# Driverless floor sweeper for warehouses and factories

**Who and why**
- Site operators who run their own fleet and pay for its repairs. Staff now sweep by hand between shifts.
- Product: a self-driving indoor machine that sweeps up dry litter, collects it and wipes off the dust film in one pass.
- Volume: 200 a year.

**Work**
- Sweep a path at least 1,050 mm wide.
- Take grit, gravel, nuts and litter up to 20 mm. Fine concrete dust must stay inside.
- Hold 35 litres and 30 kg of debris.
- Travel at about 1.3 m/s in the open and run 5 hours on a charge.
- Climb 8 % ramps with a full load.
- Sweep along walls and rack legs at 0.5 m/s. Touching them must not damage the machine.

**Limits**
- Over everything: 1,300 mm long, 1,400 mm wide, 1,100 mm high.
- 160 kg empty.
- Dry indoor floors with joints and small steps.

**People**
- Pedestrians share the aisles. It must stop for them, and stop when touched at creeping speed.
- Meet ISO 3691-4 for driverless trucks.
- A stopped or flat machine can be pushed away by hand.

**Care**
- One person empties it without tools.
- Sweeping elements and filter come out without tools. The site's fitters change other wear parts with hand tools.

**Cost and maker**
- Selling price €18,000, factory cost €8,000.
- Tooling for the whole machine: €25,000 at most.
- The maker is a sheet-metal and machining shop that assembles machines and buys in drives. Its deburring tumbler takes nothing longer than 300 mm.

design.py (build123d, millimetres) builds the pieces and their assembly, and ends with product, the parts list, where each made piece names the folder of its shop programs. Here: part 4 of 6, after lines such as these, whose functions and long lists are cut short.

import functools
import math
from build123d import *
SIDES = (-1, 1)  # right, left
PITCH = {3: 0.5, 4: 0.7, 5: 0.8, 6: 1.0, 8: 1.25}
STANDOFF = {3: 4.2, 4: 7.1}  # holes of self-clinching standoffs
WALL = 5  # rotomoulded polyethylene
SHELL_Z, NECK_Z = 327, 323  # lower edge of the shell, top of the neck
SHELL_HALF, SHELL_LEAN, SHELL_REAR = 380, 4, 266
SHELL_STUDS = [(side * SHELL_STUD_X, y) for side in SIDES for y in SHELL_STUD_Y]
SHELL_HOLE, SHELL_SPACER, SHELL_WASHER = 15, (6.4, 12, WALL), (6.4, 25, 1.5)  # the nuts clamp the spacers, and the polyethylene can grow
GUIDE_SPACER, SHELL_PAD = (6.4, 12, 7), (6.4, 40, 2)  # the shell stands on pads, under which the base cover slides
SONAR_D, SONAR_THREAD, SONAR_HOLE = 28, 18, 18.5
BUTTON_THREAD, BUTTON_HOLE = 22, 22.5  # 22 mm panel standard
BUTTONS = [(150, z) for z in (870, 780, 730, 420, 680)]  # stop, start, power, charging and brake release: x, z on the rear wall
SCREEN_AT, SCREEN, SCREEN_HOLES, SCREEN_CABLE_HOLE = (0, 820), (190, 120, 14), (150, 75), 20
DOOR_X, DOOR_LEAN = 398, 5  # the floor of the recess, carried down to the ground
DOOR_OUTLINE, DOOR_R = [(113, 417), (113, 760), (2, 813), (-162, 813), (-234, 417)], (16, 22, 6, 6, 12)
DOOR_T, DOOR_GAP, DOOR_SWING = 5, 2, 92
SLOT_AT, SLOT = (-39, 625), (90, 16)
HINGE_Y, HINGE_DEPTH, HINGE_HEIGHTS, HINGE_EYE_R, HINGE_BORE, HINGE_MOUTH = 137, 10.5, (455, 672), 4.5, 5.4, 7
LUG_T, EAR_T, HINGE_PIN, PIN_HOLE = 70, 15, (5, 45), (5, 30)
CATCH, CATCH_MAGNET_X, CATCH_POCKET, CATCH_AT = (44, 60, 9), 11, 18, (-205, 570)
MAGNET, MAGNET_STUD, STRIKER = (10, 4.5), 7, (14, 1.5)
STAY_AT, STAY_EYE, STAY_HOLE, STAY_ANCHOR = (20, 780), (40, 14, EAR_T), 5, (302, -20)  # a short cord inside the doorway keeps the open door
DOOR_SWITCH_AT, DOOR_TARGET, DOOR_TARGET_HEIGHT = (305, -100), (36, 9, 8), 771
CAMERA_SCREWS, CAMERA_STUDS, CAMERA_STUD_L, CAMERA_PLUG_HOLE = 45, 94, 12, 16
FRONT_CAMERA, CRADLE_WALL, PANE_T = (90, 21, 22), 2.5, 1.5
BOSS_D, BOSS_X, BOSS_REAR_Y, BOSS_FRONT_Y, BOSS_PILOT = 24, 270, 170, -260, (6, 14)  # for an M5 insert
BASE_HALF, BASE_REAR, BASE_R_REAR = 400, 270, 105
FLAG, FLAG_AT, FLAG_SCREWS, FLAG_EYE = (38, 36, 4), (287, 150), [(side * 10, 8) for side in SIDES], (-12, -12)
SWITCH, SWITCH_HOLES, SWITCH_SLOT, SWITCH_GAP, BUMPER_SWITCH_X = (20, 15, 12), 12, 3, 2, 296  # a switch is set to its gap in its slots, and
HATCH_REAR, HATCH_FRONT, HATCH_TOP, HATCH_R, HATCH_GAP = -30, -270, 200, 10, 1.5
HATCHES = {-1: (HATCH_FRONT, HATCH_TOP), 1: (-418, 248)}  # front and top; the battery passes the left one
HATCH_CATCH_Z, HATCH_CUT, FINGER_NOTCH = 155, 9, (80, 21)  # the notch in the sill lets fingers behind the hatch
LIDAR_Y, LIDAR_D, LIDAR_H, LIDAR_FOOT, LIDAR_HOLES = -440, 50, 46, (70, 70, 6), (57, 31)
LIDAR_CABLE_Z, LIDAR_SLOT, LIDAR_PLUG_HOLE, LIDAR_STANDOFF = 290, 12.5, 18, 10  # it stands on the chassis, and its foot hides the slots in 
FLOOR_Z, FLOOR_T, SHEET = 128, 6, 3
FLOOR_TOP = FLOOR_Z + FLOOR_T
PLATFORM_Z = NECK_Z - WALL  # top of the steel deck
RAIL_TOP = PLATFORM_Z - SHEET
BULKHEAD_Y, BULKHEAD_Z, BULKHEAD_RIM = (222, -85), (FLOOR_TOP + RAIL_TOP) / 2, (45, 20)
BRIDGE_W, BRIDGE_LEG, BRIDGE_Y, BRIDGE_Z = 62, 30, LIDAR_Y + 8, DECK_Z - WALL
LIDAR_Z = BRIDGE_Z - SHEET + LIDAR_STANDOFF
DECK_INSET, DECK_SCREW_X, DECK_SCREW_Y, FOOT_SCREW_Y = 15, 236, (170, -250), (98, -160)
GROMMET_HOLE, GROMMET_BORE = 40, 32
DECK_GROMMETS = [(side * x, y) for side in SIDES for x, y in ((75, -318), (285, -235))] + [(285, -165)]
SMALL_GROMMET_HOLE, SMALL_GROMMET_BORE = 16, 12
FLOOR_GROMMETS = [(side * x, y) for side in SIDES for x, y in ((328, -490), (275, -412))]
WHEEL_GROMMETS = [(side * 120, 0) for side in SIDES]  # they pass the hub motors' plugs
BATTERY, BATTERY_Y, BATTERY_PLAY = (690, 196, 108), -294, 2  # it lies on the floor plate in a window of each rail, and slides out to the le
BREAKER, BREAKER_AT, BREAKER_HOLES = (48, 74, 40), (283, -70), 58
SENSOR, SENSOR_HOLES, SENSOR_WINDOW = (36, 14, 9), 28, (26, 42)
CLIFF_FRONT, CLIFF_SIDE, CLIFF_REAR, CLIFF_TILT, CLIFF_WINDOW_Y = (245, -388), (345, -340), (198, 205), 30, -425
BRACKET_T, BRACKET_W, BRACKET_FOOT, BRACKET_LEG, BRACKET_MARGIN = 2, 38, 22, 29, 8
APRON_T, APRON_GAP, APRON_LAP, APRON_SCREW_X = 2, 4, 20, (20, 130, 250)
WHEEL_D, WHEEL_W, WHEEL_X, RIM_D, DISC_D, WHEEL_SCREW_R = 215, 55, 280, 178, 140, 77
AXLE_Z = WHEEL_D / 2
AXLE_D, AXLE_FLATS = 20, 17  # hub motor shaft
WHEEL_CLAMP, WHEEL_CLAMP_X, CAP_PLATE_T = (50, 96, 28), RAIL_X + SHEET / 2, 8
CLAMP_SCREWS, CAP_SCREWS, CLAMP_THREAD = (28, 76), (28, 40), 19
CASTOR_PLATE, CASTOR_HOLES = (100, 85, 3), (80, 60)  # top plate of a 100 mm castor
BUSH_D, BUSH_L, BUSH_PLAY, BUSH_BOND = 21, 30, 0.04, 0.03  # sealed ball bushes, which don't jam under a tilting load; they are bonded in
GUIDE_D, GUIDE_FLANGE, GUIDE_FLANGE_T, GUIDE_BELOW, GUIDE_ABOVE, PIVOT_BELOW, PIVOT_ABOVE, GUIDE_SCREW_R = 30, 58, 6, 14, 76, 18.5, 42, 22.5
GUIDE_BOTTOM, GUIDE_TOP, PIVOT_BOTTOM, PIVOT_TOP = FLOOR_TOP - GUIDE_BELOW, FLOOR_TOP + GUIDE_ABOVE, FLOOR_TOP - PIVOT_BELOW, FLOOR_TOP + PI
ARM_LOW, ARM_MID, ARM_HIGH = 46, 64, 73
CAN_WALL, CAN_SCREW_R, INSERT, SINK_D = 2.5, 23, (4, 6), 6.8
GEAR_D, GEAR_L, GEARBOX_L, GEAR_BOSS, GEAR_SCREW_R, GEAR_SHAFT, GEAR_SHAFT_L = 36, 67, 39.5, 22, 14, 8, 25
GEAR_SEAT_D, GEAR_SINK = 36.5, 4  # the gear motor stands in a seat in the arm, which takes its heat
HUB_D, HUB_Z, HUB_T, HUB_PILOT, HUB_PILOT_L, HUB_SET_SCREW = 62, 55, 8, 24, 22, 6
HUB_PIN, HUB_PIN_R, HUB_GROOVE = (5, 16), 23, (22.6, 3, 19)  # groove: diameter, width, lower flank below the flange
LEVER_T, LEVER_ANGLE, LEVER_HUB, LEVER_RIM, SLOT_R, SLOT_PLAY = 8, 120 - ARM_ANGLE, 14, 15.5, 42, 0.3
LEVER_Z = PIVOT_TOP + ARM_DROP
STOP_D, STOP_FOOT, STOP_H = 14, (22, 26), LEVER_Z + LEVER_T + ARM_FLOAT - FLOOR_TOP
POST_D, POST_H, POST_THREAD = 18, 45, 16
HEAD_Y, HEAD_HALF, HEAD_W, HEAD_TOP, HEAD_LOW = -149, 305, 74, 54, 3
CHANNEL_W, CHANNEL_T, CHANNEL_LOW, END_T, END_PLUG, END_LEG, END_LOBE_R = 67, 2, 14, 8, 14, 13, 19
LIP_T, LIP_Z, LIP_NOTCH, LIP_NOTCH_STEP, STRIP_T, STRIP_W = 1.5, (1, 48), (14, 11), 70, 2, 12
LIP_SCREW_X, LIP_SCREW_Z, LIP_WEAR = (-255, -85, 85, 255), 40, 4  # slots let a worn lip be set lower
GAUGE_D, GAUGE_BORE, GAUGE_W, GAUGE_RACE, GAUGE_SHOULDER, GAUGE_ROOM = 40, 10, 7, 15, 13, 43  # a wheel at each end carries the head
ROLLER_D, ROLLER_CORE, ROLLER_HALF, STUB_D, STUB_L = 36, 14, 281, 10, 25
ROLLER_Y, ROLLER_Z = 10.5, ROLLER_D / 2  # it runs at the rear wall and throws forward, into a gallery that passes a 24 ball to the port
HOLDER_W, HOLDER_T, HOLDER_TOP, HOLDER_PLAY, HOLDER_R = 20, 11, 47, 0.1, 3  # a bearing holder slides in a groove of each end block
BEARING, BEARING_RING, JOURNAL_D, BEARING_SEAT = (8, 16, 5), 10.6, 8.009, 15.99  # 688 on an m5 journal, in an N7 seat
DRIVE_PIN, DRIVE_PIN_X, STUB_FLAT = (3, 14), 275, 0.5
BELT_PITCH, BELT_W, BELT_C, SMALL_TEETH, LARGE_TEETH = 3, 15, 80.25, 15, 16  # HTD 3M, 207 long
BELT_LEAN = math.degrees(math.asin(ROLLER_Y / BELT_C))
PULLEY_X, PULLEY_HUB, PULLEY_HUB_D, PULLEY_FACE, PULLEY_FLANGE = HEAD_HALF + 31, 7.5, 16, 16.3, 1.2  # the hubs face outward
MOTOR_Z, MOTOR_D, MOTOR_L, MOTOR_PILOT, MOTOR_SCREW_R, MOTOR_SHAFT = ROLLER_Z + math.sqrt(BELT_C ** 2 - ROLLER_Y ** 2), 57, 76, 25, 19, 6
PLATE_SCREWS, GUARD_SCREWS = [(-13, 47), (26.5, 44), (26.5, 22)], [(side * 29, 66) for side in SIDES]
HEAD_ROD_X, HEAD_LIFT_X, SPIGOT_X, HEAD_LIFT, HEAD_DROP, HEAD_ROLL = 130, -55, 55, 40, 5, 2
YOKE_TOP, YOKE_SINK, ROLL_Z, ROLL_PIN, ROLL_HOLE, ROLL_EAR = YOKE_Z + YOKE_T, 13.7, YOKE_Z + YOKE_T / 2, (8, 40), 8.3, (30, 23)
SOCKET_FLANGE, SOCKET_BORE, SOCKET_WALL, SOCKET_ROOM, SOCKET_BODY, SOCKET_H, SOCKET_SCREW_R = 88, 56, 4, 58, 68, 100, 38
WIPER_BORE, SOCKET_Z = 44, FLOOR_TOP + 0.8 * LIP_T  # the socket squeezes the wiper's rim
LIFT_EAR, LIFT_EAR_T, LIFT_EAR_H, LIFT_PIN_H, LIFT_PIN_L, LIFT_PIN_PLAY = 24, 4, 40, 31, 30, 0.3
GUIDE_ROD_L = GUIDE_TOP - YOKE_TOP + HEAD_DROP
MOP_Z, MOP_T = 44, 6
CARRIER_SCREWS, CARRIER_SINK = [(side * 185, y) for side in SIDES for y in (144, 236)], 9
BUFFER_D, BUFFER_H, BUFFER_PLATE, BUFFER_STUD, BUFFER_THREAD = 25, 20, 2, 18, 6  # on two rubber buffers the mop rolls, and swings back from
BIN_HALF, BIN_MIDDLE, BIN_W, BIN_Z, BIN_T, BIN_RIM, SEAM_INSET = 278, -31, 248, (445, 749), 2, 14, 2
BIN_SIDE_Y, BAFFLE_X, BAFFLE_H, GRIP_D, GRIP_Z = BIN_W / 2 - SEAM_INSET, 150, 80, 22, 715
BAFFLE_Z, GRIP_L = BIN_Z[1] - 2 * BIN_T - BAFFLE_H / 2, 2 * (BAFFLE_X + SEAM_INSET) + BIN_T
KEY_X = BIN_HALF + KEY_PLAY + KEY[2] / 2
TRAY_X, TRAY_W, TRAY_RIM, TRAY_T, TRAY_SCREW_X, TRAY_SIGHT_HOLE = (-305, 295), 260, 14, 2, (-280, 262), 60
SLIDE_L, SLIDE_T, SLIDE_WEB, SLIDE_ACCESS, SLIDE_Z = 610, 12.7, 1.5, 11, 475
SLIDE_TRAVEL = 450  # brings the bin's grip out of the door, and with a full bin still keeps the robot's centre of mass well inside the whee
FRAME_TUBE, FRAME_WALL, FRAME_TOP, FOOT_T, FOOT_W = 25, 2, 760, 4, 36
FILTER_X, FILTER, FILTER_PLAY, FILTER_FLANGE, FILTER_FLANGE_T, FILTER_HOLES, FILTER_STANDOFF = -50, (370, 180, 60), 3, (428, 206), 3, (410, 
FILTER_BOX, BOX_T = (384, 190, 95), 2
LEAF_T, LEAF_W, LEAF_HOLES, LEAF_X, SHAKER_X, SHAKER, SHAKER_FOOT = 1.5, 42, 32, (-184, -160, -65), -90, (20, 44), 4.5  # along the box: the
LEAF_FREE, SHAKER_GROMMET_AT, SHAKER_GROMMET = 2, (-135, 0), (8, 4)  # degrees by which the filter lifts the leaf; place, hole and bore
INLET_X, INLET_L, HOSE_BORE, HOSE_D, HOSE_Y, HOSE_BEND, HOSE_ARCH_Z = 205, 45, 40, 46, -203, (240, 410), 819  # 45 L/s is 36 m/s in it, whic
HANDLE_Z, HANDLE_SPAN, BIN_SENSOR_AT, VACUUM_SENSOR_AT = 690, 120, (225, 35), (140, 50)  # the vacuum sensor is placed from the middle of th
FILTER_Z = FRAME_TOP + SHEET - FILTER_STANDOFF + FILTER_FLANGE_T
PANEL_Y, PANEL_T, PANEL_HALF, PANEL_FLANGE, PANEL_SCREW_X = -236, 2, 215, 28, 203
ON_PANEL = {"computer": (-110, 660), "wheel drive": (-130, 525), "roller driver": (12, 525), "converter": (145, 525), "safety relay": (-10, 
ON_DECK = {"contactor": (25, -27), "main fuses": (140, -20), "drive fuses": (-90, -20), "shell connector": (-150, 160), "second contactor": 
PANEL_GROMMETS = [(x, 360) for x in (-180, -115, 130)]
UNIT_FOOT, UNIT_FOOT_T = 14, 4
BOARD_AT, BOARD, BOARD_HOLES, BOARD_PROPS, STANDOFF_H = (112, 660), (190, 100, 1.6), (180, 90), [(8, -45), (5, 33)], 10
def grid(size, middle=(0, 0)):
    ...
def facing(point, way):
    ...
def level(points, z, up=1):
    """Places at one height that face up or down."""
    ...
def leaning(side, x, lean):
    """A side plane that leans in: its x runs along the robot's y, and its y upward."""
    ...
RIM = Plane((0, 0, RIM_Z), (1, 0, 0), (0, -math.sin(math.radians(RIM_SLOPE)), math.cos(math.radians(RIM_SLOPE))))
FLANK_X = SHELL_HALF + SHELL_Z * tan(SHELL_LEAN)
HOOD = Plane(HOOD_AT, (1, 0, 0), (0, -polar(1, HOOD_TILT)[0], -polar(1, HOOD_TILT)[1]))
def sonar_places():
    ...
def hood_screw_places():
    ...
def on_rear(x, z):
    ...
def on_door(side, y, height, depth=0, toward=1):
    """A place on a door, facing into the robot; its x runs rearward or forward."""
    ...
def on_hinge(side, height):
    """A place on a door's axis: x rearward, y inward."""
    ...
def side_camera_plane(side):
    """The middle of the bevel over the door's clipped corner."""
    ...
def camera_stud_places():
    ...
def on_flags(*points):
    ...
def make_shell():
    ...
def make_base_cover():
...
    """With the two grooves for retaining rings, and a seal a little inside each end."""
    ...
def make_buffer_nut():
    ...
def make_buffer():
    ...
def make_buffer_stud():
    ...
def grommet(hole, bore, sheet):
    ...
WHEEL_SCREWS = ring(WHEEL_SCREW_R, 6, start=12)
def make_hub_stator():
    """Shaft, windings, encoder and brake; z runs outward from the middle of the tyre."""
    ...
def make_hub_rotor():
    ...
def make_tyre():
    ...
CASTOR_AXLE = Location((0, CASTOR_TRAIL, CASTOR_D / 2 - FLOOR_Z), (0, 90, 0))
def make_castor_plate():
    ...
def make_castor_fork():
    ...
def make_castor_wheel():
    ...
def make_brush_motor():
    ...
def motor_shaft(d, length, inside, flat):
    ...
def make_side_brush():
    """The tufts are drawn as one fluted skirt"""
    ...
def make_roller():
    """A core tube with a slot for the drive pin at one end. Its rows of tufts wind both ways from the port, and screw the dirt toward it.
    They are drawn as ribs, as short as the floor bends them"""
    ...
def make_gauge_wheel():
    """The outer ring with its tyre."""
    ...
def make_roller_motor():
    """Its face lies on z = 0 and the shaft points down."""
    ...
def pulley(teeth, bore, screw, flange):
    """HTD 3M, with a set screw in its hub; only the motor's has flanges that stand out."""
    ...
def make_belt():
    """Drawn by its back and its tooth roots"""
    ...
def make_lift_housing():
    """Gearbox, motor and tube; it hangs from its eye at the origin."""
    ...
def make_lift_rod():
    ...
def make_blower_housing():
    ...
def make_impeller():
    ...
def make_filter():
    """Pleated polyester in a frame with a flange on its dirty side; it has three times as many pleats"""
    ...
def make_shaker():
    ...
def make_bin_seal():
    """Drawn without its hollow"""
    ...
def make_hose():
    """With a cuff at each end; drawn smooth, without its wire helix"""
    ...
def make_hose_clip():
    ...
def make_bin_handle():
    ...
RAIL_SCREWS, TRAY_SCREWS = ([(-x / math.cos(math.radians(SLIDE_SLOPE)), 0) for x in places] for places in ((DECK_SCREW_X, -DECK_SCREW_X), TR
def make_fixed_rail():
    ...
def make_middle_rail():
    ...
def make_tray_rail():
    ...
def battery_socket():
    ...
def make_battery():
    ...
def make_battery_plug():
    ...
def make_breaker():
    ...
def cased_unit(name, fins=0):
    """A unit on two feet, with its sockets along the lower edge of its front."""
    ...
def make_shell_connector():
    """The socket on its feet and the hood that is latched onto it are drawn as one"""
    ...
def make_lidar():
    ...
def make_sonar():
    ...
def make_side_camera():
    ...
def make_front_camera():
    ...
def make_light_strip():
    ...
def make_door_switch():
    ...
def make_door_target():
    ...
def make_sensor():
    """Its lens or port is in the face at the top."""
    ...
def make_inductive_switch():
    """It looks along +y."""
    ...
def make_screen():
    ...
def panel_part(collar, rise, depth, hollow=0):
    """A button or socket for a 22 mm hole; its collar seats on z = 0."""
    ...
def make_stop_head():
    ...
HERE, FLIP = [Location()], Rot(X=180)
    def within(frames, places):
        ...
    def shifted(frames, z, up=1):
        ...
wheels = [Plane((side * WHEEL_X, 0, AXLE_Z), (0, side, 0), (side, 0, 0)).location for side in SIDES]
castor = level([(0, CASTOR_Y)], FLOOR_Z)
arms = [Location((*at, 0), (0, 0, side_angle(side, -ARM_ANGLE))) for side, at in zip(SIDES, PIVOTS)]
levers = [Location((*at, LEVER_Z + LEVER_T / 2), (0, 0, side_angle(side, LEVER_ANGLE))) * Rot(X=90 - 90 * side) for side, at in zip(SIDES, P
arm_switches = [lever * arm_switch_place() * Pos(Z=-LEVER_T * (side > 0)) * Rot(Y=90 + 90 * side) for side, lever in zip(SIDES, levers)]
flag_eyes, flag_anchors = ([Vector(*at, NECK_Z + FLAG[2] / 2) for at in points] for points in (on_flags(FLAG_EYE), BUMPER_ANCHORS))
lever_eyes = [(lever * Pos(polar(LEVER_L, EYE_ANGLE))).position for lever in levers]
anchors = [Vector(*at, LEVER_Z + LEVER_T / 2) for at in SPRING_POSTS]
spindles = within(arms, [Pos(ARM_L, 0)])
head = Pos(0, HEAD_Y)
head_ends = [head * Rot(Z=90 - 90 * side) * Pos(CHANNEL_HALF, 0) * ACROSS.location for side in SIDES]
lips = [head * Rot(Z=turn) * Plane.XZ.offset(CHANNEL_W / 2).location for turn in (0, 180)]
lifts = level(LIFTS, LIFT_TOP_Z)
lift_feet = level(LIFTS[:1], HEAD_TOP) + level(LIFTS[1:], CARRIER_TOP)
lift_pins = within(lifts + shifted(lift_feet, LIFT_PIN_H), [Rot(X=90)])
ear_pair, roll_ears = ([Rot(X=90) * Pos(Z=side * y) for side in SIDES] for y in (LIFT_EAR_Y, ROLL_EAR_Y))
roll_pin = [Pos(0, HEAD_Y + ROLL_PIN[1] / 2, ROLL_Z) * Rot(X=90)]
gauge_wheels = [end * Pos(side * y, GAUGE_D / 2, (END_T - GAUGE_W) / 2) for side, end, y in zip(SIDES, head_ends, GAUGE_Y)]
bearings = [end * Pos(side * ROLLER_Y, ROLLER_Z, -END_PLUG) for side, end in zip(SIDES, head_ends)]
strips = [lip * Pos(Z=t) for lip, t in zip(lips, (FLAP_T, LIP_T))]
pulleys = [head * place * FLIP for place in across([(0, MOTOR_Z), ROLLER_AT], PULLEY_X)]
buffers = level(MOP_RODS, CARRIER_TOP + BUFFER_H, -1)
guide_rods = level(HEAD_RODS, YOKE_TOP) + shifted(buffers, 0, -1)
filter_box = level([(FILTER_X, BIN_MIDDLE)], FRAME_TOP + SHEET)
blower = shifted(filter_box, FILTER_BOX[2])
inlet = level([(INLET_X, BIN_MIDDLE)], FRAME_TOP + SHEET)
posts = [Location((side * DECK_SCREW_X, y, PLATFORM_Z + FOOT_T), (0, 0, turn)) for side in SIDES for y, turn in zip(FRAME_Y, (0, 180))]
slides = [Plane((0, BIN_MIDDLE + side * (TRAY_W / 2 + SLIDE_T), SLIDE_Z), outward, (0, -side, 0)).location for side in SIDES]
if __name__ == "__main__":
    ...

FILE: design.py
    brackets = [Pos(side * CLIFF_REAR[0], CLIFF_REAR[1], FLOOR_Z) * Rot(Y=180) for side in SIDES] + [Pos(side * CLIFF_FRONT[0], CLIFF_FRONT[1], SHELL_Z + APRON_T) for side in SIDES]
    # The cliff sensors at the sides, behind and in front stand on their backs. The bin sensor and the vacuum sensor, which finds a clogged filter or hose, lie face down on their holes.
    cliff_sensors = level(SIDE_CLIFFS, FLOOR_Z, -1) + within(brackets[:2], [sensor_seat(True)]) + within(brackets[2:], [sensor_seat(False)])
    sensors = cliff_sensors + level([BIN_SENSOR_AT], FRAME_TOP + SHEET) + within(blower, level([VACUUM_SENSOR_AT], 0))
    door_switches = within(level(DOOR_SWITCHES, FRAME_TOP + SHEET), [Rot(Z=90)])
    # Lift-off hinges: an open door can be taken off its pins.
    hinges = [on_hinge(side, height) * Rot(X=90 - 90 * side) for side in SIDES for height in HINGE_HEIGHTS]
    door_catches = [on_door(side, *CATCH_AT, WALL) for side in SIDES]
    hatch_catches = [Plane((side * (BASE_HALF - WALL), y, HATCH_CATCH_Z), (0, way, 0), (-side, 0, 0)).location for side in SIDES for y, way in ((HATCHES[side][0], 1), (HATCH_REAR, -1))]
    catches = within(door_catches + hatch_catches, [Pos(CATCH_MAGNET_X, 0)])
    stay_eyes = [on_door(side, *STAY_AT, DOOR_T) * Rot(X=90) for side in SIDES]
    side_cameras = [side_camera_plane(side).location for side in SIDES]
    camera_seat = [HOOD.offset(-PANE_T - FRONT_CAMERA[2]).location]
    camera_screws = [(side * CAMERA_SCREWS / 2, 0) for side in SIDES]
    bosses = [RIM.location * Pos(side * BOSS_X, y) for y in (BOSS_REAR_Y, BOSS_FRONT_Y) for side in SIDES]
    buttons = [on_rear(*at) for at in BUTTONS]

    def unit_place(name):
        return on_panel([ON_PANEL[name]]) if name in ON_PANEL else level([ON_DECK[name]], PLATFORM_Z)

    def on_head(points, x):
        return within([head], across(points, x))

    PLACES = {
        "Shell": HERE,
        "Base cover": HERE,
        "Top cap": [RIM.location],
        "Rear cap boss": bosses[:2],
        "Front cap boss": bosses[2:],
        "Cap insert": shifted(bosses, 0, -1),
        "Cap screw": shifted(bosses, -WALL, -1),
        "Shell stud": level(SHELL_STUDS, RAIL_TOP),
        "Guide spacer": level(SHELL_STUDS, PLATFORM_Z),
        "Shell pad": level(SHELL_STUDS, SHELL_Z - SHELL_PAD[2]),
        "Shell spacer": level(SHELL_STUDS, SHELL_Z),
        "Shell washer": level(SHELL_STUDS, SHELL_Z + WALL),
        "Shell nut": level(SHELL_STUDS, SHELL_Z + WALL + SHELL_WASHER[2]),
        "Door": [leaning(side, DOOR_X, DOOR_LEAN).offset(-side * DOOR_T / 2).location for side in SIDES],
        "Finger cup": [on_door(side, *SLOT_AT, DOOR_T) for side in SIDES],
        "Hinge lug": [on_hinge(side, height) for side in SIDES for height in HINGE_HEIGHTS],
        "Hinge ear": [on_hinge(side, height + (LUG_T + EAR_T) / 2) for side in SIDES for height in HINGE_HEIGHTS],
        "Hinge pin": shifted(hinges, LUG_T / 2 + EAR_T - HINGE_PIN[1]),
        "Stay eye": stay_eyes,
        "Door target": [on_door(side, DOOR_SWITCH_AT[1], DOOR_TARGET_HEIGHT, DOOR_T) for side in SIDES],
        "Hatch": [Plane.YZ.offset(DOOR_T / 2 - BASE_HALF).location],
        "Battery hatch": [Plane.YZ.offset(BASE_HALF - DOOR_T / 2).location],
        "Catch block": door_catches + hatch_catches,
        "Magnet": shifted(catches, STRIKER[1] + MAGNET[1]),
        "Magnet nut": shifted(catches, CATCH[2]),
        "Striker": catches,
        "Bumper flag": [Location((*at, NECK_Z + FLAG[2] / 2), (0, 90 - 90 * side, 0)) for side, at in zip(SIDES, on_flags((0, 0)))],
        "Flag washer": level(on_flags(*FLAG_SCREWS), PLATFORM_Z, -1),
        "Flag screw": level(on_flags(*FLAG_SCREWS), PLATFORM_Z - 1, -1),
        "Bumper spring": [facing(eye, anchor - eye) for eye, anchor in zip(flag_eyes, flag_anchors)],
        "Bumper anchor": level(BUMPER_ANCHORS, PLATFORM_Z),
        "Bumper switch": level(BUMPER_SWITCHES, PLATFORM_Z),
        "Bumper switch screw": within(level(BUMPER_SWITCHES, PLATFORM_Z), level(SWITCH_SCREWS, SWITCH[2])),
        "Camera hood": HERE,
        "Hood screw": shifted(hood_screw_places(), -WALL, -1),
        "Camera window": [HOOD.location],
        "Apron": HERE,
        "Apron standoff": level(APRON_SCREWS, RAIL_TOP),
        "Apron screw": level(APRON_SCREWS, SHELL_Z + APRON_T),
        "Floor plate": HERE,
        "Left rail": HERE,
        "Right rail": HERE,
        "Bulkhead": [Location((0, y, BULKHEAD_Z), (90, 0, 0)) for y in BULKHEAD_Y],
        "Lidar bridge": level([(0, BRIDGE_Y)], BRIDGE_Z),
        "Stop post": level(STOP_POSTS, FLOOR_TOP),
        "Spring post": level(SPRING_POSTS, FLOOR_TOP),
        "Battery stop": [Pos(BATTERY_STOP_X, BATTERY_Y, FLOOR_TOP) * ACROSS.location],
        "Deck": HERE,
        "Hanger ear": within(lifts, ear_pair),
        "Deck screw": level(DECK_SCREWS, PLATFORM_Z),
        "Clinch nut M6": level(DECK_SCREWS + FOOT_SCREWS, RAIL_TOP - SHEET, -1),
        "Clinch nut M5": level(BREAKER_SCREWS + PANEL_FOOT_SCREWS + BUMPER_ANCHORS, RAIL_TOP, -1) + level(PANEL_TOP_SCREWS, FRAME_TOP - PANEL_T, -1),
        "Clinch nut M4": level(DECK_UNIT_SCREWS, RAIL_TOP, -1) + within(on_panel(PANEL_UNIT_SCREWS, -PANEL_T), [FLIP]),
        "Deck grommet": level(DECK_GROMMETS, PLATFORM_Z),
        "Floor grommet": level(FLOOR_GROMMETS, FLOOR_TOP),
        "Wheel grommet": level(WHEEL_GROMMETS, FLOOR_TOP),
        "Wheel clamp": level(WHEEL_CLAMPS, FLOOR_Z),
        "Wheel clamp screw": within(level(WHEEL_CLAMPS, FLOOR_TOP), level(grid(CLAMP_SCREWS), 0)),
        "Clamp cap": level(WHEEL_CLAMPS, AXLE_Z - AXLE_FLATS / 2),
        "Clamp cap screw": within(level(WHEEL_CLAMPS, AXLE_Z - AXLE_FLATS / 2 - CAP_PLATE_T), level(grid(CAP_SCREWS), 0, -1)),
        "Hub stator": wheels,
        "Hub rotor": wheels,
        "Hub cover screw": within(wheels, level(WHEEL_SCREWS, WHEEL_W / 2 - 7)),
        "Tyre": wheels,
        "Castor plate": castor,
        "Castor fork": castor,
        "Castor wheel": within(castor, [CASTOR_AXLE]),
        "Castor bolt": within(castor, level(grid(CASTOR_HOLES), -CASTOR_PLATE[2], -1)),
        "Castor nut": within(castor, level(grid(CASTOR_HOLES), FLOOR_T)),
        "Guide housing": level(HEAD_RODS + MOP_RODS, FLOOR_TOP),
        "Bush": level(HEAD_RODS + MOP_RODS, GUIDE_TOP - BUSH_L) + level(HEAD_RODS + MOP_RODS, GUIDE_BOTTOM + BUSH_L, -1),
        "Pivot housing": level(PIVOTS, FLOOR_TOP),
        "Pivot bush": level(PIVOTS, PIVOT_TOP - BUSH_L) + level(PIVOTS, PIVOT_BOTTOM + BUSH_L, -1),
        "Guide screw": level(GUIDE_SCREWS, FLOOR_TOP + GUIDE_FLANGE_T) + level(SOCKET_SCREWS, SOCKET_Z + GUIDE_FLANGE_T),
        "Guide rod": guide_rods,
        "Rod foot screw, thread lock": within([head], yoke_screw_places()),
        "Rod washer": shifted(guide_rods, GUIDE_ROD_L),
        "Rod top screw": shifted(guide_rods, GUIDE_ROD_L + SHELL_WASHER[2]),
        "Lift ear": within(lift_feet[1:], ear_pair),
        "Lift housing": lifts,
        "Lift rod": shifted(lift_feet, LIFT_PIN_H),
        "Lift pin": shifted(lift_pins, -LIFT_PIN_L / 2),
        "Lift pin nut": shifted(lift_pins, -LIFT_PIN_L / 2, -1),
        "Pivot rod": arms,
        "Swing lever": levers,
        "Arm switch": arm_switches,
        "Arm switch screw": within(arm_switches, level(SWITCH_SCREWS, SWITCH[2])),
        "Stop washer": level(STOP_POSTS, FLOOR_TOP + STOP_H),
        "Stop screw": level(STOP_POSTS, FLOOR_TOP + STOP_H + SHELL_WASHER[2]),
        "Spring anchor": level(SPRING_POSTS, FLOOR_TOP + POST_H),
        "Float spring": level(PIVOTS, ARM_MID),
        "Return spring": [facing(eye, anchor - eye) for eye, anchor in zip(lever_eyes, anchors)],
        "Brush arm": arms,
        "Arm washer": within(arms, level([(0, 0)], ARM_LOW, -1) + level([(0, 0)], LEVER_Z + LEVER_T)),
        "Arm screw, thread lock": within(arms, level([(0, 0)], ARM_LOW - 1, -1) + level([(0, 0)], LEVER_Z + LEVER_T + 1)),
        "Brush motor": shifted(spindles, ARM_HIGH - GEAR_SINK),
        "Brush shaft": shifted(spindles, ARM_HIGH - GEAR_SINK),
        "Brush motor screw": within(spindles, level(GEAR_SCREWS, ARM_MID, -1)),
        "Motor can": shifted(spindles, ARM_HIGH),
        "Can insert": within(spindles, level(CAN_SCREWS, ARM_HIGH, -1)),
        "Can screw": within(spindles, level(CAN_SCREWS, ARM_MID, -1)),
        "Brush hub": shifted(spindles, HUB_Z),
        "Hub pin": within(spindles, level(HUB_PINS, HUB_Z + HUB_T, -1)),
        "Hub set screw": within(spindles, [facing((GEAR_SHAFT / 2 - 1 + 8, 0, HUB_Z - HUB_SET_SCREW), (1, 0, 0))]),
        "Side brush": spindles,
        "Head channel": [head],
        "Head spigot": level([(SPIGOT_X, HEAD_Y)], HEAD_TOP),
        "Roll ear": within(level([(0, HEAD_Y)], HEAD_TOP), roll_ears),
        "Roll pin": roll_pin,
        "Roll pin washer": shifted(roll_pin, 0, -1),
        "Roll pin nut": shifted(roll_pin, -1.6, -1),
        "Yoke": [head],
        "Yoke ear": within(lift_feet[:1], ear_pair),
        "Idler end block": head_ends[:1],
        "Drive end block": head_ends[1:],
        "Idler holder": head_ends[:1],
        "Drive holder": head_ends[1:],
        "Holder screw": within(head_ends[:1], adjuster_places(HEAD_TOP - CHANNEL_T)[:1]) + on_head(HOLDER_SCREWS, HEAD_HALF + SHEET),
        "Adjusting screw": within(head_ends[:1], adjuster_places(HOLDER_TOP + 10)[1:]),
        "End block screw, thread lock": within([head], level(END_SCREWS[2:], HEAD_TOP)),
        "End thumb screw": within([head], level(END_SCREWS[:2], HEAD_TOP)),
        "Gauge wheel": gauge_wheels,
        "Gauge wheel ring": gauge_wheels,
        "End skirt": shifted(head_ends[:1], END_T),
        "Bearing outer ring": bearings,
        "Bearing inner ring": bearings,
        "Roller": on_head([ROLLER_AT], 0),
        "Idler stub": within(on_head([ROLLER_AT], -ROLLER_HALF), [FLIP]),
        "Drive stub": on_head([ROLLER_AT], ROLLER_HALF),
        "Drive pin": [head * facing((DRIVE_PIN_X, ROLLER_Y - DRIVE_PIN[1] / 2, ROLLER_Z), (0, 1, 0))],
        "Front lip": lips[:1],
        "Rear lip": lips[1:],
        "Lip strip": strips,
        "Lip screw": within(strips, level([(x, LIP_SCREW_Z) for x in LIP_SCREW_X], STRIP_T)),
        "Motor plate": on_head([(0, 0)], HEAD_HALF),
        "Motor plate screw, thread lock": on_head(PLATE_SCREWS, HEAD_HALF + SHEET),
        "Roller motor": within(on_head([(0, MOTOR_Z)], HEAD_HALF), [FLIP]),
        "Roller motor shaft": within(on_head([(0, MOTOR_Z)], HEAD_HALF), [FLIP]),
        "Roller motor screw, thread lock": on_head(MOTOR_SCREWS, HEAD_HALF + SHEET),
        "Small pulley": pulleys[:1],
        "Small pulley screw": within(pulleys[:1], [facing((MOTOR_SHAFT / 2 - 1 + 5, 0, PULLEY_HUB / 2), (1, 0, 0))]),
        "Large pulley": pulleys[1:],
        "Large pulley screw": within(pulleys[1:], [facing((GEAR_SHAFT / 2 - STUB_FLAT + 4, 0, PULLEY_HUB / 2), (1, 0, 0))]),
        "Belt": within(on_head([ROLLER_AT], PULLEY_X - PULLEY_HUB - PULLEY_FLANGE - PULLEY_FACE / 2), [Rot(Z=BELT_LEAN)]),
        "Belt guard": on_head([(0, 0)], HEAD_HALF + SHEET),
        "Guard screw": on_head(GUARD_SCREWS, HEAD_HALF + SHEET + 5),
        "Mop frame": [Pos(Z=MOP_Z)],
        "Mop carrier": [Pos(Z=MOP_Z + MOP_T)],
        "Carrier screw, thread lock": level(CARRIER_SCREWS, MOP_Z + MOP_T + SHEET),
        "Buffer": buffers,
        "Buffer nut": buffers,
        "Buffer stud": buffers,
        "Buffer screw": shifted(buffers, BUFFER_H + SHEET),
        "Spigot wiper": level([(SPIGOT_X, HEAD_Y)], FLOOR_TOP),
        "Hose socket": level([(SPIGOT_X, HEAD_Y)], SOCKET_Z),
        "Hose": HERE,
        "Hose clip": level([(SPIGOT_X, HEAD_Y)], SOCKET_Z + SOCKET_H - 14) + shifted(inlet, INLET_L - 14),
        "Frame foot": level([(side * DECK_SCREW_X, 0) for side in SIDES], PLATFORM_Z),
        "Frame post": posts,
        "Rivet nut": [post * rivet_place(math.copysign(1, post.position.X)) for post in posts],
        "Fixed rail": slides,
        "Middle rail": slides,
        "Tray rail": slides,
        "Rail screw": within(slides, level(RAIL_SCREWS, SLIDE_WEB)),
        "Bin tray": HERE,
        "Bin key": [Pos(side * KEY_X, BIN_MIDDLE, BIN_Z[0]) * ACROSS.location for side in SIDES],
        "Tray screw": within(slides, level(TRAY_SCREWS, SLIDE_T - 3.5, -1)),
        "Tray nut": within(slides, level(TRAY_SCREWS, SLIDE_T + TRAY_T)),
        "Blower plate": [Pos(Z=FRAME_TOP)],
        "Filter box": filter_box,
        "Filter box end": within(filter_box, [ACROSS.location * Pos(Z=side * (FILTER_BOX[0] / 2 - SEAM_INSET - BOX_T / 2)) for side in SIDES]),
        "Shaker leaf": filter_box,
        "Shaker": within(filter_box, [Pos(SHAKER_X, 0, leaf_height() + LEAF_T)]),
        "Shaker stud": within(filter_box, level(SHAKER_SCREWS, leaf_height())) + within(blower, level(LEAF_SCREWS, -BOX_T - LEAF_T)),
        "Shaker nut": within(filter_box, level(SHAKER_SCREWS, leaf_height() + LEAF_T + SHAKER_FOOT)) + within(blower, level(LEAF_SCREWS, 0)),
        "Shaker grommet": within(blower, level([SHAKER_GROMMET_AT], 0)),
        "Inlet spigot": inlet,
        "Foot screw": level(FOOT_SCREWS, PLATFORM_Z + FOOT_T),
        "Filter gasket": level([(FILTER_X, BIN_MIDDLE)], FILTER_Z),
        "Blower housing": blower,
        "Impeller": blower,
        "Blower stud": within(blower, level(BLOWER_SCREWS, -BOX_T)),
        "Blower nut": within(blower, level(BLOWER_SCREWS, SHEET)),
        "Bin": HERE,
        "Bin side": [Location((0, BIN_MIDDLE, 0), (0, 0, turn)) for turn in (180, 0)],
        "Bin baffle": [Pos(side * BAFFLE_X, BIN_MIDDLE, BAFFLE_Z) * ACROSS.location for side in SIDES],
        "Bin grip": across([(BIN_MIDDLE, GRIP_Z)], -GRIP_L / 2),
        "Bin seal": level([(0, BIN_MIDDLE)], FRAME_TOP),
        "Filter": level([(FILTER_X, BIN_MIDDLE)], FILTER_Z, -1),
        "Filter standoff": level(FILTER_SCREWS, FRAME_TOP + SHEET, -1),
        "Filter screw": level(FILTER_SCREWS, FILTER_Z - FILTER_FLANGE_T, -1),
        "Bin handle": [Plane((end * BIN_HALF, BIN_MIDDLE, HANDLE_Z), (0, 1, 0), (end, 0, 0)).location for end in SIDES],
        "Handle washer": shifted(handle_places(), -BIN_T, -1),
        "Handle screw": shifted(handle_places(), -BIN_T - 1.6, -1),
        "Battery": HERE,
        "Battery screw": level(BATTERY_SCREWS, FLOOR_TOP + SHEET),
        "Battery plug": [battery_socket()],
        "Breaker": level([BREAKER_AT], PLATFORM_Z),
        "Breaker screw": level(BREAKER_SCREWS, PLATFORM_Z + 4),
        "Electronics panel": HERE,
        "Panel screw": level(PANEL_FOOT_SCREWS, PLATFORM_Z + PANEL_T) + level(PANEL_TOP_SCREWS, FRAME_TOP + SHEET),
        "Panel grommet": on_panel(PANEL_GROMMETS),
        "Computer": unit_place("computer"),
        "Wheel drive": unit_place("wheel drive"),
        "Roller driver": unit_place("roller driver"),
        "Converter": unit_place("converter"),
        "Safety relay": unit_place("safety relay"),
        "Contactor": unit_place("contactor") + unit_place("second contactor"),
        "Precharge relay": unit_place("precharge relay"),
        "Brake release": unit_place("brake release"),
        "Main fuse block": unit_place("main fuses"),
        "Drive fuse block": unit_place("drive fuses"),
        "Shell connector": unit_place("shell connector"),
        "Unit screw": level(DECK_UNIT_SCREWS, PLATFORM_Z + UNIT_FOOT_T) + on_panel(PANEL_UNIT_SCREWS, UNIT_FOOT_T),
        "Standoff": on_panel(BOARD_SCREWS, -PANEL_T),
        "Control board": on_panel([BOARD_AT], STANDOFF_H),
        "Board screw": on_panel(BOARD_SCREWS, STANDOFF_H + BOARD[2]),
        "Lidar": level([(0, LIDAR_Y)], LIDAR_Z),
        "Lidar standoff": level(grid(LIDAR_HOLES, (0, BRIDGE_Y)), BRIDGE_Z - SHEET),
        "Lidar screw": level(grid(LIDAR_HOLES, (0, BRIDGE_Y)), LIDAR_Z + LIDAR_FOOT[2]),
        "Sonar": sonar_places(),
        "Sonar nut": [place * Pos(Z=-WALL - gap) * FLIP for place, gap in zip(sonar_places(), [1, 1, 0, 0] * 2 + [0.1] * 4 + [0] * 2)],

        "Side camera": side_cameras,
        "Side camera washer": shifted(camera_stud_places(), -WALL, -1),
        "Side camera nut": shifted(camera_stud_places(), -WALL - 0.5, -1),
        "Front camera": camera_seat,
        "Front camera screw": within(camera_seat, level(camera_screws, -CRADLE_WALL, -1)),
        "Light strip": [leaning(side, FLANK_X, SHELL_LEAN).offset(-side * WALL / 2).location for side in SIDES],
        "Range sensor": cliff_sensors + shifted(sensors[-2:-1], SENSOR[2], -1),
        "Vacuum sensor": shifted(sensors[-1:], SENSOR[2], -1),
        "Sensor screw": within(sensors, level(sensor_screws((0, 0)), SENSOR[2])),
        "Door switch": door_switches,
        "Door switch screw": within(door_switches, level(sensor_screws((0, 0)), SENSOR[2])),
        "Sensor bracket": brackets,
        "Bracket screw": within(brackets, level(sensor_screws((0, BRACKET_FOOT - BRACKET_MARGIN)), BRACKET_T)),
        "Screen": [on_rear(*SCREEN_AT)],
        "Screen screw": shifted([on_rear(*at) for at in grid(SCREEN_HOLES, SCREEN_AT)], -WALL, -1),
        "Stop button": buttons[:1],
        "Stop head": buttons[:1],
        "Start button": buttons[1:2],
        "Power button": buttons[2:3],
        "Charge socket": buttons[3:4],
        "Release button": buttons[4:],
        "Button nut": shifted(buttons, -WALL, -1),
    }

    def copies(name, piece):
        return [place * piece for place in PLACES[name]]

    assembly = Compound(children=[
        *copies("Shell", make_shell()),  # Shell
        *copies("Base cover", make_base_cover()),  # Base cover
        *copies("Top cap", make_top_cap()),  # Top cap
        *copies("Rear cap boss", make_rear_cap_boss()),  # Rear cap boss
        *copies("Front cap boss", make_front_cap_boss()),  # Front cap boss
        *copies("Cap insert", insert(5, 10)),  # Cap insert
        *copies("Cap screw", make_thumb_screw()),  # Cap screw
        *copies("Shell stud", washer(0, 6, 30)),  # Shell stud
        *copies("Guide spacer", washer(*GUIDE_SPACER)),  # Guide spacer
        *copies("Shell pad", washer(*SHELL_PAD)),  # Shell pad
        *copies("Shell spacer", washer(*SHELL_SPACER)),  # Shell spacer
        *copies("Shell washer", washer(*SHELL_WASHER)),  # Shell washer
        *copies("Shell nut", lock_nut(6)),  # Shell nut
        *copies("Door", make_door()),  # Door
        *copies("Finger cup", make_finger_cup()),  # Finger cup
        *copies("Hinge lug", make_hinge_lug()),  # Hinge lug
        *copies("Hinge ear", make_hinge_ear()),  # Hinge ear
        *copies("Hinge pin", washer(0, *HINGE_PIN)),  # Hinge pin
        *copies("Stay eye", make_stay_eye()),  # Stay eye
        *copies("Door target", make_door_target()),  # Door target
        *copies("Hatch", make_hatch()),  # Hatch
        *copies("Battery hatch", make_battery_hatch()),  # Battery hatch
        *copies("Catch block", make_catch_block()),  # Catch block
        *copies("Magnet", make_pot_magnet()),  # Magnet
        *copies("Magnet nut", lock_nut(3)),  # Magnet nut
        *copies("Striker", washer(0, *STRIKER)),  # Striker
        *copies("Bumper flag", make_bumper_flag()),  # Bumper flag
        *copies("Flag washer", washer(4.3, 12, 1)),  # Flag washer
        *copies("Flag screw", button_screw(4, 10)),  # Flag screw
        *copies("Bumper spring", make_bumper_spring()),  # Bumper spring
        *copies("Bumper anchor", shoulder_screw(6, 16)),  # Bumper anchor
        *copies("Bumper switch", make_inductive_switch()),  # Bumper switch
        *copies("Bumper switch screw", cap_screw(3, 16)),  # Bumper switch screw
        *copies("Camera hood", make_camera_hood()),  # Camera hood
        *copies("Hood screw", tapping_screw(3.5, 16)),  # Hood screw
        *copies("Camera window", make_camera_window()),  # Camera window
        *copies("Apron", make_apron()),  # Apron
        *copies("Apron standoff", washer(4, STANDOFF[4], SHELL_Z - RAIL_TOP)),  # Apron standoff
        *copies("Apron screw", button_screw(4, 8)),  # Apron screw
        *copies("Floor plate", make_floor_plate()),  # Floor plate
        *copies("Left rail", make_left_rail()),  # Left rail
        *copies("Right rail", make_right_rail()),  # Right rail
        *copies("Bulkhead", make_bulkhead()),  # Bulkhead
        *copies("Lidar bridge", make_lidar_bridge()),  # Lidar bridge
        *copies("Stop post", make_stop_post()),  # Stop post
        *copies("Spring post", make_spring_post()),  # Spring post
        *copies("Battery stop", make_battery_stop()),  # Battery stop
        *copies("Deck", make_deck()),  # Deck
        *copies("Hanger ear", make_hanger_ear()),  # Hanger ear
        *copies("Deck screw", cap_screw(6, 12)),  # Deck screw
        *copies("Clinch nut M6", clinch_nut(6)),  # Clinch nut M6
        *copies("Clinch nut M5", clinch_nut(5)),  # Clinch nut M5
        *copies("Clinch nut M4", clinch_nut(4)),  # Clinch nut M4
        *copies("Deck grommet", grommet(GROMMET_HOLE, GROMMET_BORE, SHEET)),  # Deck grommet
        *copies("Floor grommet", grommet(SMALL_GROMMET_HOLE, SMALL_GROMMET_BORE, FLOOR_T)),  # Floor grommet
        *copies("Wheel grommet", grommet(GROMMET_HOLE, GROMMET_BORE, FLOOR_T)),  # Wheel grommet
        *copies("Wheel clamp", make_wheel_clamp()),  # Wheel clamp
        *copies("Wheel clamp screw", cap_screw(8, 20)),  # Wheel clamp screw
        *copies("Clamp cap", make_clamp_cap()),  # Clamp cap
        *copies("Clamp cap screw", cap_screw(8, 25)),  # Clamp cap screw
        *copies("Hub stator", make_hub_stator()),  # Hub stator
        *copies("Hub rotor", make_hub_rotor()),  # Hub rotor
        *copies("Hub cover screw", cap_screw(4, 8)),  # Hub cover screw
        *copies("Tyre", make_tyre()),  # Tyre
        *copies("Castor plate", make_castor_plate()),  # Castor plate
        *copies("Castor fork", make_castor_fork()),  # Castor fork
        *copies("Castor wheel", make_castor_wheel()),  # Castor wheel
        *copies("Castor bolt", cap_screw(8, 20)),  # Castor bolt
        *copies("Castor nut", lock_nut(8)),  # Castor nut
        *copies("Guide housing", make_guide_housing()),  # Guide housing
        *copies("Bush", make_bush()),  # Bush
        *copies("Pivot housing", make_pivot_housing()),  # Pivot housing
        *copies("Pivot bush", make_bush()),  # Pivot bush
        *copies("Guide screw", cap_screw(5, 12)),  # Guide screw
        *copies("Guide rod", make_guide_rod()),  # Guide rod
        *copies("Rod foot screw, thread lock", sunk_screw(6, 30)),  # Rod foot screw, thread lock
        *copies("Rod washer", washer(*SHELL_WASHER)),  # Rod washer
        *copies("Rod top screw", cap_screw(6, 12)),  # Rod top screw
        *copies("Lift ear", make_lift_ear()),  # Lift ear
        *copies("Lift housing", make_lift_housing()),  # Lift housing
        *copies("Lift rod", make_lift_rod()),  # Lift rod
        *copies("Lift pin", shoulder_screw(6, 30)),  # Lift pin
        *copies("Lift pin nut", lock_nut(5)),  # Lift pin nut
        *copies("Pivot rod", make_pivot_rod()),  # Pivot rod
        *copies("Swing lever", make_swing_lever()),  # Swing lever
        *copies("Arm switch", make_inductive_switch()),  # Arm switch
        *copies("Arm switch screw", cap_screw(3, 16)),  # Arm switch screw
        *copies("Stop washer", washer(*SHELL_WASHER)),  # Stop washer
        *copies("Stop screw", cap_screw(6, 12)),  # Stop screw
        *copies("Spring anchor", shoulder_screw(10, 16)),  # Spring anchor
        *copies("Float spring", make_float_spring()),  # Float spring
        *copies("Return spring", make_return_spring()),  # Return spring
        *copies("Brush arm", make_brush_arm()),  # Brush arm
        *copies("Arm washer", washer(5.3, 15, 1)),  # Arm washer
        *copies("Arm screw, thread lock", button_screw(5, 12)),  # Arm screw, thread lock
        *copies("Brush motor", make_brush_motor()),  # Brush motor
        *copies("Brush shaft", motor_shaft(GEAR_SHAFT, GEAR_SHAFT_L, 15, 12)),  # Brush shaft
        *copies("Brush motor screw", sunk_screw(3, 12)),  # Brush motor screw
        *copies("Motor can", make_motor_can()),  # Motor can
        *copies("Can insert", insert(3, INSERT[1])),  # Can insert
        *copies("Can screw", sunk_screw(3, 16)),  # Can screw
        *copies("Brush hub", make_brush_hub()),  # Brush hub
        *copies("Hub pin", washer(0, *HUB_PIN)),  # Hub pin
        *copies("Hub set screw", set_screw(5, 8)),  # Hub set screw
        *copies("Side brush", make_side_brush()),  # Side brush
        *copies("Head channel", make_head_channel()),  # Head channel
        *copies("Head spigot", make_head_spigot()),  # Head spigot
        *copies("Roll ear", make_roll_ear()),  # Roll ear
        *copies("Roll pin", shoulder_screw(*ROLL_PIN)),  # Roll pin
        *copies("Roll pin washer", washer(6.4, 18, 1.6)),  # Roll pin washer
        *copies("Roll pin nut", lock_nut(6)),  # Roll pin nut
        *copies("Yoke", make_yoke()),  # Yoke
        *copies("Yoke ear", make_yoke_ear()),  # Yoke ear
        *copies("Idler end block", make_idler_end_block()),  # Idler end block
        *copies("Drive end block", make_drive_end_block()),  # Drive end block
        *copies("Idler holder", make_idler_holder()),  # Idler holder
        *copies("Drive holder", make_drive_holder()),  # Drive holder
        *copies("Holder screw", button_screw(4, 20)),  # Holder screw
        *copies("Adjusting screw", set_screw(4, 10)),  # Adjusting screw
        *copies("End block screw, thread lock", button_screw(4, 10)),  # End block screw, thread lock
        *copies("End thumb screw", make_flat_thumb_screw()),  # End thumb screw
        *copies("Gauge wheel", make_gauge_wheel()),  # Gauge wheel
        *copies("Gauge wheel ring", washer(GAUGE_BORE, GAUGE_RACE, GAUGE_W)),  # Gauge wheel ring
        *copies("End skirt", make_end_skirt()),  # End skirt
        *copies("Bearing outer ring", washer(BEARING_RING + 0.2, *BEARING[1:])),  # Bearing outer ring
        *copies("Bearing inner ring", washer(BEARING[0], BEARING_RING, BEARING[2])),  # Bearing inner ring
        *copies("Roller", make_roller()),  # Roller
        *copies("Idler stub", make_idler_stub()),  # Idler stub
        *copies("Drive stub", make_drive_stub()),  # Drive stub
        *copies("Drive pin", washer(0, *DRIVE_PIN)),  # Drive pin
        *copies("Front lip", make_front_lip()),  # Front lip
        *copies("Rear lip", make_rear_lip()),  # Rear lip
        *copies("Lip strip", make_lip_strip()),  # Lip strip
        *copies("Lip screw", button_screw(3, 8)),  # Lip screw
        *copies("Motor plate", make_motor_plate()),  # Motor plate
        *copies("Motor plate screw, thread lock", button_screw(4, 12)),  # Motor plate screw, thread lock
        *copies("Roller motor", make_roller_motor()),  # Roller motor
        *copies("Roller motor shaft", motor_shaft(MOTOR_SHAFT, PULLEY_X - HEAD_HALF, 40, 18)),  # Roller motor shaft
        *copies("Roller motor screw, thread lock", button_screw(4, 10)),  # Roller motor screw, thread lock
        *copies("Small pulley", pulley(SMALL_TEETH, MOTOR_SHAFT, 3, 2.2)),  # Small pulley
        *copies("Small pulley screw", set_screw(3, 5)),  # Small pulley screw
        *copies("Large pulley", pulley(LARGE_TEETH, GEAR_SHAFT, 4, 0)),  # Large pulley
        *copies("Large pulley screw", set_screw(4, 4)),  # Large pulley screw
        *copies("Belt", make_belt()),  # Belt
        *copies("Belt guard", make_belt_guard()),  # Belt guard
        *copies("Guard screw", button_screw(3, 8)),  # Guard screw
        *copies("Mop frame", make_mop_frame()),  # Mop frame
        *copies("Mop carrier", make_mop_carrier()),  # Mop carrier
        *copies("Carrier screw, thread lock", sunk_screw(4, 8)),  # Carrier screw, thread lock
        *copies("Buffer", make_buffer()),  # Buffer
        *copies("Buffer nut", make_buffer_nut()),  # Buffer nut
        *copies("Buffer stud", make_buffer_stud()),  # Buffer stud
        *copies("Buffer screw", button_screw(6, 8)),  # Buffer screw
        *copies("Spigot wiper", make_spigot_wiper()),  # Spigot wiper
        *copies("Hose socket", make_hose_socket()),  # Hose socket
        *copies("Hose", make_hose()),  # Hose
        *copies("Hose clip", make_hose_clip()),  # Hose clip
        *copies("Frame foot", make_frame_foot()),  # Frame foot
        *copies("Frame post", make_frame_post()),  # Frame post
        *copies("Rivet nut", make_rivet_nut()),  # Rivet nut
        *copies("Fixed rail", make_fixed_rail()),  # Fixed rail
        *copies("Middle rail", make_middle_rail()),  # Middle rail
        *copies("Tray rail", make_tray_rail()),  # Tray rail
        *copies("Rail screw", button_screw(5, 16)),  # Rail screw
        *copies("Bin tray", make_bin_tray()),  # Bin tray
        *copies("Bin key", make_bin_key()),  # Bin key
        *copies("Tray screw", button_screw(4, 8)),  # Tray screw
        *copies("Tray nut", clinch_nut(4)),  # Tray nut
        *copies("Blower plate", make_blower_plate()),  # Blower plate
        *copies("Filter box", make_filter_box()),  # Filter box
        *copies("Filter box end", make_filter_box_end()),  # Filter box end
        *copies("Shaker leaf", make_shaker_leaf()),  # Shaker leaf
        *copies("Shaker", make_shaker()),  # Shaker
        *copies("Shaker stud", washer(0, 3, 12)),  # Shaker stud
        *copies("Shaker nut", lock_nut(3)),  # Shaker nut
        *copies("Shaker grommet", grommet(*SHAKER_GROMMET, BOX_T)),  # Shaker grommet
        *copies("Inlet spigot", make_inlet_spigot()),  # Inlet spigot
        *copies("Foot screw", cap_screw(6, 16)),  # Foot screw
        *copies("Filter gasket", make_filter_gasket()),  # Filter gasket
        *copies("Blower housing", make_blower_housing()),  # Blower housing
        *copies("Impeller", make_impeller()),  # Impeller
        *copies("Blower stud", washer(0, 5, 15)),  # Blower stud
        *copies("Blower nut", lock_nut(5)),  # Blower nut
        *copies("Bin", make_bin()),  # Bin
        *copies("Bin side", make_bin_side()),  # Bin side
        *copies("Bin baffle", make_bin_baffle()),  # Bin baffle
        *copies("Bin grip", make_bin_grip()),  # Bin grip
        *copies("Bin seal", make_bin_seal()),  # Bin seal
        *copies("Filter", make_filter()),  # Filter
        *copies("Filter standoff", washer(4, STANDOFF[4], FILTER_STANDOFF)),  # Filter standoff
        *copies("Filter screw", make_flat_thumb_screw()),  # Filter screw
        *copies("Bin handle", make_bin_handle()),  # Bin handle
        *copies("Handle washer", washer(6.4, 18, 1.6)),  # Handle washer
        *copies("Handle screw", button_screw(6, 12)),  # Handle screw
        *copies("Battery", make_battery()),  # Battery
        *copies("Battery screw", hexagon_screw(6, 10, 10, 4)),  # Battery screw
        *copies("Battery plug", make_battery_plug()),  # Battery plug
        *copies("Breaker", make_breaker()),  # Breaker
        *copies("Breaker screw", cap_screw(5, 10)),  # Breaker screw
        *copies("Electronics panel", make_electronics_panel()),  # Electronics panel
        *copies("Panel screw", cap_screw(5, 8)),  # Panel screw
        *copies("Panel grommet", grommet(GROMMET_HOLE, GROMMET_BORE, PANEL_T)),  # Panel grommet
        *copies("Computer", cased_unit("computer", 18)),  # Computer
        *copies("Wheel drive", cased_unit("wheel drive", 12)),  # Wheel drive
        *copies("Roller driver", cased_unit("roller driver", 8)),  # Roller driver
        *copies("Converter", cased_unit("converter", 8)),  # Converter
        *copies("Safety relay", cased_unit("safety relay")),  # Safety relay
        *copies("Contactor", cased_unit("contactor")),  # Contactor
        *copies("Precharge relay", cased_unit("precharge relay")),  # Precharge relay
        *copies("Brake release", cased_unit("brake release")),  # Brake release
        *copies("Main fuse block", cased_unit("main fuses")),  # Main fuse block
        *copies("Drive fuse block", cased_unit("drive fuses")),  # Drive fuse block
        *copies("Shell connector", make_shell_connector()),  # Shell connector
        *copies("Unit screw", button_screw(4, 10)),  # Unit screw
        *copies("Standoff", washer(3, STANDOFF[3], STANDOFF_H + PANEL_T)),  # Standoff
        *copies("Control board", make_control_board()),  # Control board
        *copies("Board screw", cap_screw(3, 6)),  # Board screw
        *copies("Lidar", make_lidar()),  # Lidar
        *copies("Lidar standoff", washer(4, STANDOFF[4], LIDAR_STANDOFF)),  # Lidar standoff
        *copies("Lidar screw", button_screw(4, 12)),  # Lidar screw
        *copies("Sonar", make_sonar()),  # Sonar
        *copies("Sonar nut", panel_nut(SONAR_THREAD)),  # Sonar nut
        *copies("Side camera", make_side_camera()),  # Side camera
        *copies("Side camera washer", washer(3.2, 7, 0.5)),  # Side camera washer
        *copies("Side camera nut", lock_nut(3)),  # Side camera nut
        *copies("Front camera", make_front_camera()),  # Front camera
        *copies("Front camera screw", cap_screw(3, 8)),  # Front camera screw
        *copies("Light strip", make_light_strip()),  # Light strip
        *copies("Range sensor", make_sensor()),  # Range sensor
        *copies("Vacuum sensor", make_sensor()),  # Vacuum sensor
        *copies("Sensor screw", cap_screw(3, 12)),  # Sensor screw
        *copies("Door switch", make_door_switch()),  # Door switch
        *copies("Door switch screw", cap_screw(3, 12)),  # Door switch screw
        *copies("Sensor bracket", make_sensor_bracket()),  # Sensor bracket
        *copies("Bracket screw", cap_screw(3, 6)),  # Bracket screw
        *copies("Screen", make_screen()),  # Screen
        *copies("Screen screw", button_screw(4, 12)),  # Screen screw
        *copies("Stop button", panel_part(30, 11, 45, 15)),  # Stop button
        *copies("Stop head", make_stop_head()),  # Stop head
        *copies("Start button", panel_part(26, 3, 35)),  # Start button
        *copies("Power button", panel_part(26, 3, 35)),  # Power button
        *copies("Charge socket", panel_part(30, 8, 30, 14)),  # Charge socket
        *copies("Release button", panel_part(26, 3, 35)),  # Release button
        *copies("Button nut", panel_nut(BUTTON_THREAD)),  # Button nut
    ])

    # ------------------------------------------------------------ the product
    STEEL, SHAFT_STEEL, STAINLESS, ALUMINIUM, SHEET_ALUMINIUM = "mild steel S235", "hardened shaft steel", "stainless steel 304", "aluminium 6061-T6", "aluminium 5052-H32"
    HUB_MOTOR = "servo hub motor 24 V 250 W, 215 mm tyre, with bearings, seal, 1024-line encoder and spring brake"
    CASTOR = "black plate castor, double ball race, 100 mm wheel with ball bearing, holes 80 x 60, 150 kg"
    ACTUATOR = "electric linear actuator 24 V, 1500 N, 6 mm/s, stroke 50, self-locking, with end switches"
    GEAR_MOTOR = "brushless outer-rotor planetary gear motor 36 x 67 mm, 51:1, 24 V 30 W, 90 rpm, 2 N m, with a built-in driver limited to 2.5 A"
    ROLLER_MOTOR = "brushless motor 57 mm, 24 V 80 W, 1500 rpm, with Hall sensors"
    BLOWER = "brushless suction motor 24 V 350 W, 15000 rpm, 45 L/s at 3.1 kPa, with impeller and built-in driver"
    SEALED_BEARING = "sealed deep-groove ball bearing 688-2RS C3, 8 x 16 x 5"
    GAUGE_WHEEL = "sealed ball bearing with a polyurethane tyre, 10 x 40 x 7"
    BUFFER = "rubber buffer mount 25 x 20 M6, stud 18 mm and tapped hole"
    SLIDE = "ball-bearing drawer slide 51 x 610, travel 450, locks shut and open, 50 kg"
    SONAR = "ultrasonic sensor M18, 24 V, RS-485"
    STOP_BUTTON = "sealed emergency stop switch for a 22 mm hole, latching mushroom head, 2 NC, 24 V 3 A"
    X, Y, Z = Vector(1, 0, 0), Vector(0, 1, 0), Vector(0, 0, 1)
    NAMES = dict(zip(SIDES, ("right", "left")))
    REACH_Z = 530  # a hand comes in through the doors at this height
    RAILS_OUT = {"front rail": SLIDE_TRAVEL / 2, "rear rail": SLIDE_TRAVEL / 2}  # the middle rails of the bin's slides go half of its way

    def xyz(vector):
        return [round(value, 4) for value in Vector(vector)]

    def axis_of(place):
        return Plane(place).z_dir

    def made(folder, material, finish, **more):
        return {"folder": folder, "material": material, "finish": finish, **more}

    def unit(name, material, finish, grams, **more):
        """A bought unit is drawn by its outside, and goes by the material of its case"""
        return {"bought": name, "material": material, "finish": finish, "grams": grams, **more}

    def male(d, start, end, pitch=None, x=0):
        return [{"male": True, "d": d, "pitch": pitch or PITCH[d], "from": [x, 0, start], "to": [x, 0, end]}]

    def female(d, points, start, end, pitch=None):
        return [{"male": False, "d": d, "pitch": pitch or PITCH[d], "from": xyz((*at, start)), "to": xyz((*at, end))} for at in points]

    def radial(d, bore, hub):
        return [{"male": False, "d": d, "pitch": PITCH[d], "from": [hub, 0, PULLEY_HUB / 2], "to": [bore, 0, PULLEY_HUB / 2]}]

    LARGE_WASHER = unit("large or penny washer ISO7093 M6, 18 x 1.6, zinc steel", STEEL, "zinc steel", 2.8)
    PENNY_WASHER = unit("large or penny washer M6, 25 x 1.5, zinc steel", STEEL, "zinc steel", 5.4)
    BUTTON_NECK = male(BUTTON_THREAD, 0, -14, 1.5)

    def every(*names):
        return [f"{name}-{k + 1}" for name in names for k in range(len(PLACES[name]))]

    def half(side, *names):
        """The right or left half of the copies; of a lift's parts, those of the head or of the mop."""
        return [copy for name in names for copy in (every(name)[:len(PLACES[name]) // 2] if side < 0 else every(name)[len(PLACES[name]) // 2:])]

    def pairs(first, second, kind):
        """Joins each of the first copies to its share of the second."""
        return [[copy, second[k * len(second) // len(first)], kind] for k, copy in enumerate(first)]

    def put(these, way=Z, travel=400):
        return {"put": these, "from": xyz(way), "travel": travel}

    def place_of(copy):
        name, number = copy.rsplit("-", 1)
        return PLACES[name][int(number) - 1]

    def along_axis(these, travel=40, way=1):
        """Steps that bring copies in along their own axes."""
        steps = {}
        for copy in these:
            steps.setdefault(tuple(xyz(axis_of(place_of(copy)) * way)), []).append(copy)
        return [put(copies, direction, travel) for direction, copies in steps.items()]

    def by_way_of(copy, first, *points):
        """A step whose way out is one move and then some points."""
        start = place_of(copy).position
        stations = [start, start + first, *map(Vector, points)]
        return {"put": [copy], "path": [xyz(b - a) for a, b in zip(stations, stations[1:])]}

    def through_well(these, travel, way=1):
        """Steps that bring copies into the shell from below."""
        return [by_way_of(copy, axis_of(place_of(copy)) * way * travel, (0, BIN_MIDDLE, DOOR_OUTLINE[1][1]), (0, BIN_MIDDLE, FLOOR_Z)) for copy in these]

    def through_door(copy):
        at, z, lift = place_of(copy).position, REACH_Z - 20, 25
        return by_way_of(copy, Z * lift, (at.X, BIN_MIDDLE, at.Z + lift), (at.X, BIN_MIDDLE, z), (math.copysign(BASE_HALF + 50, at.X), BIN_MIDDLE, z))
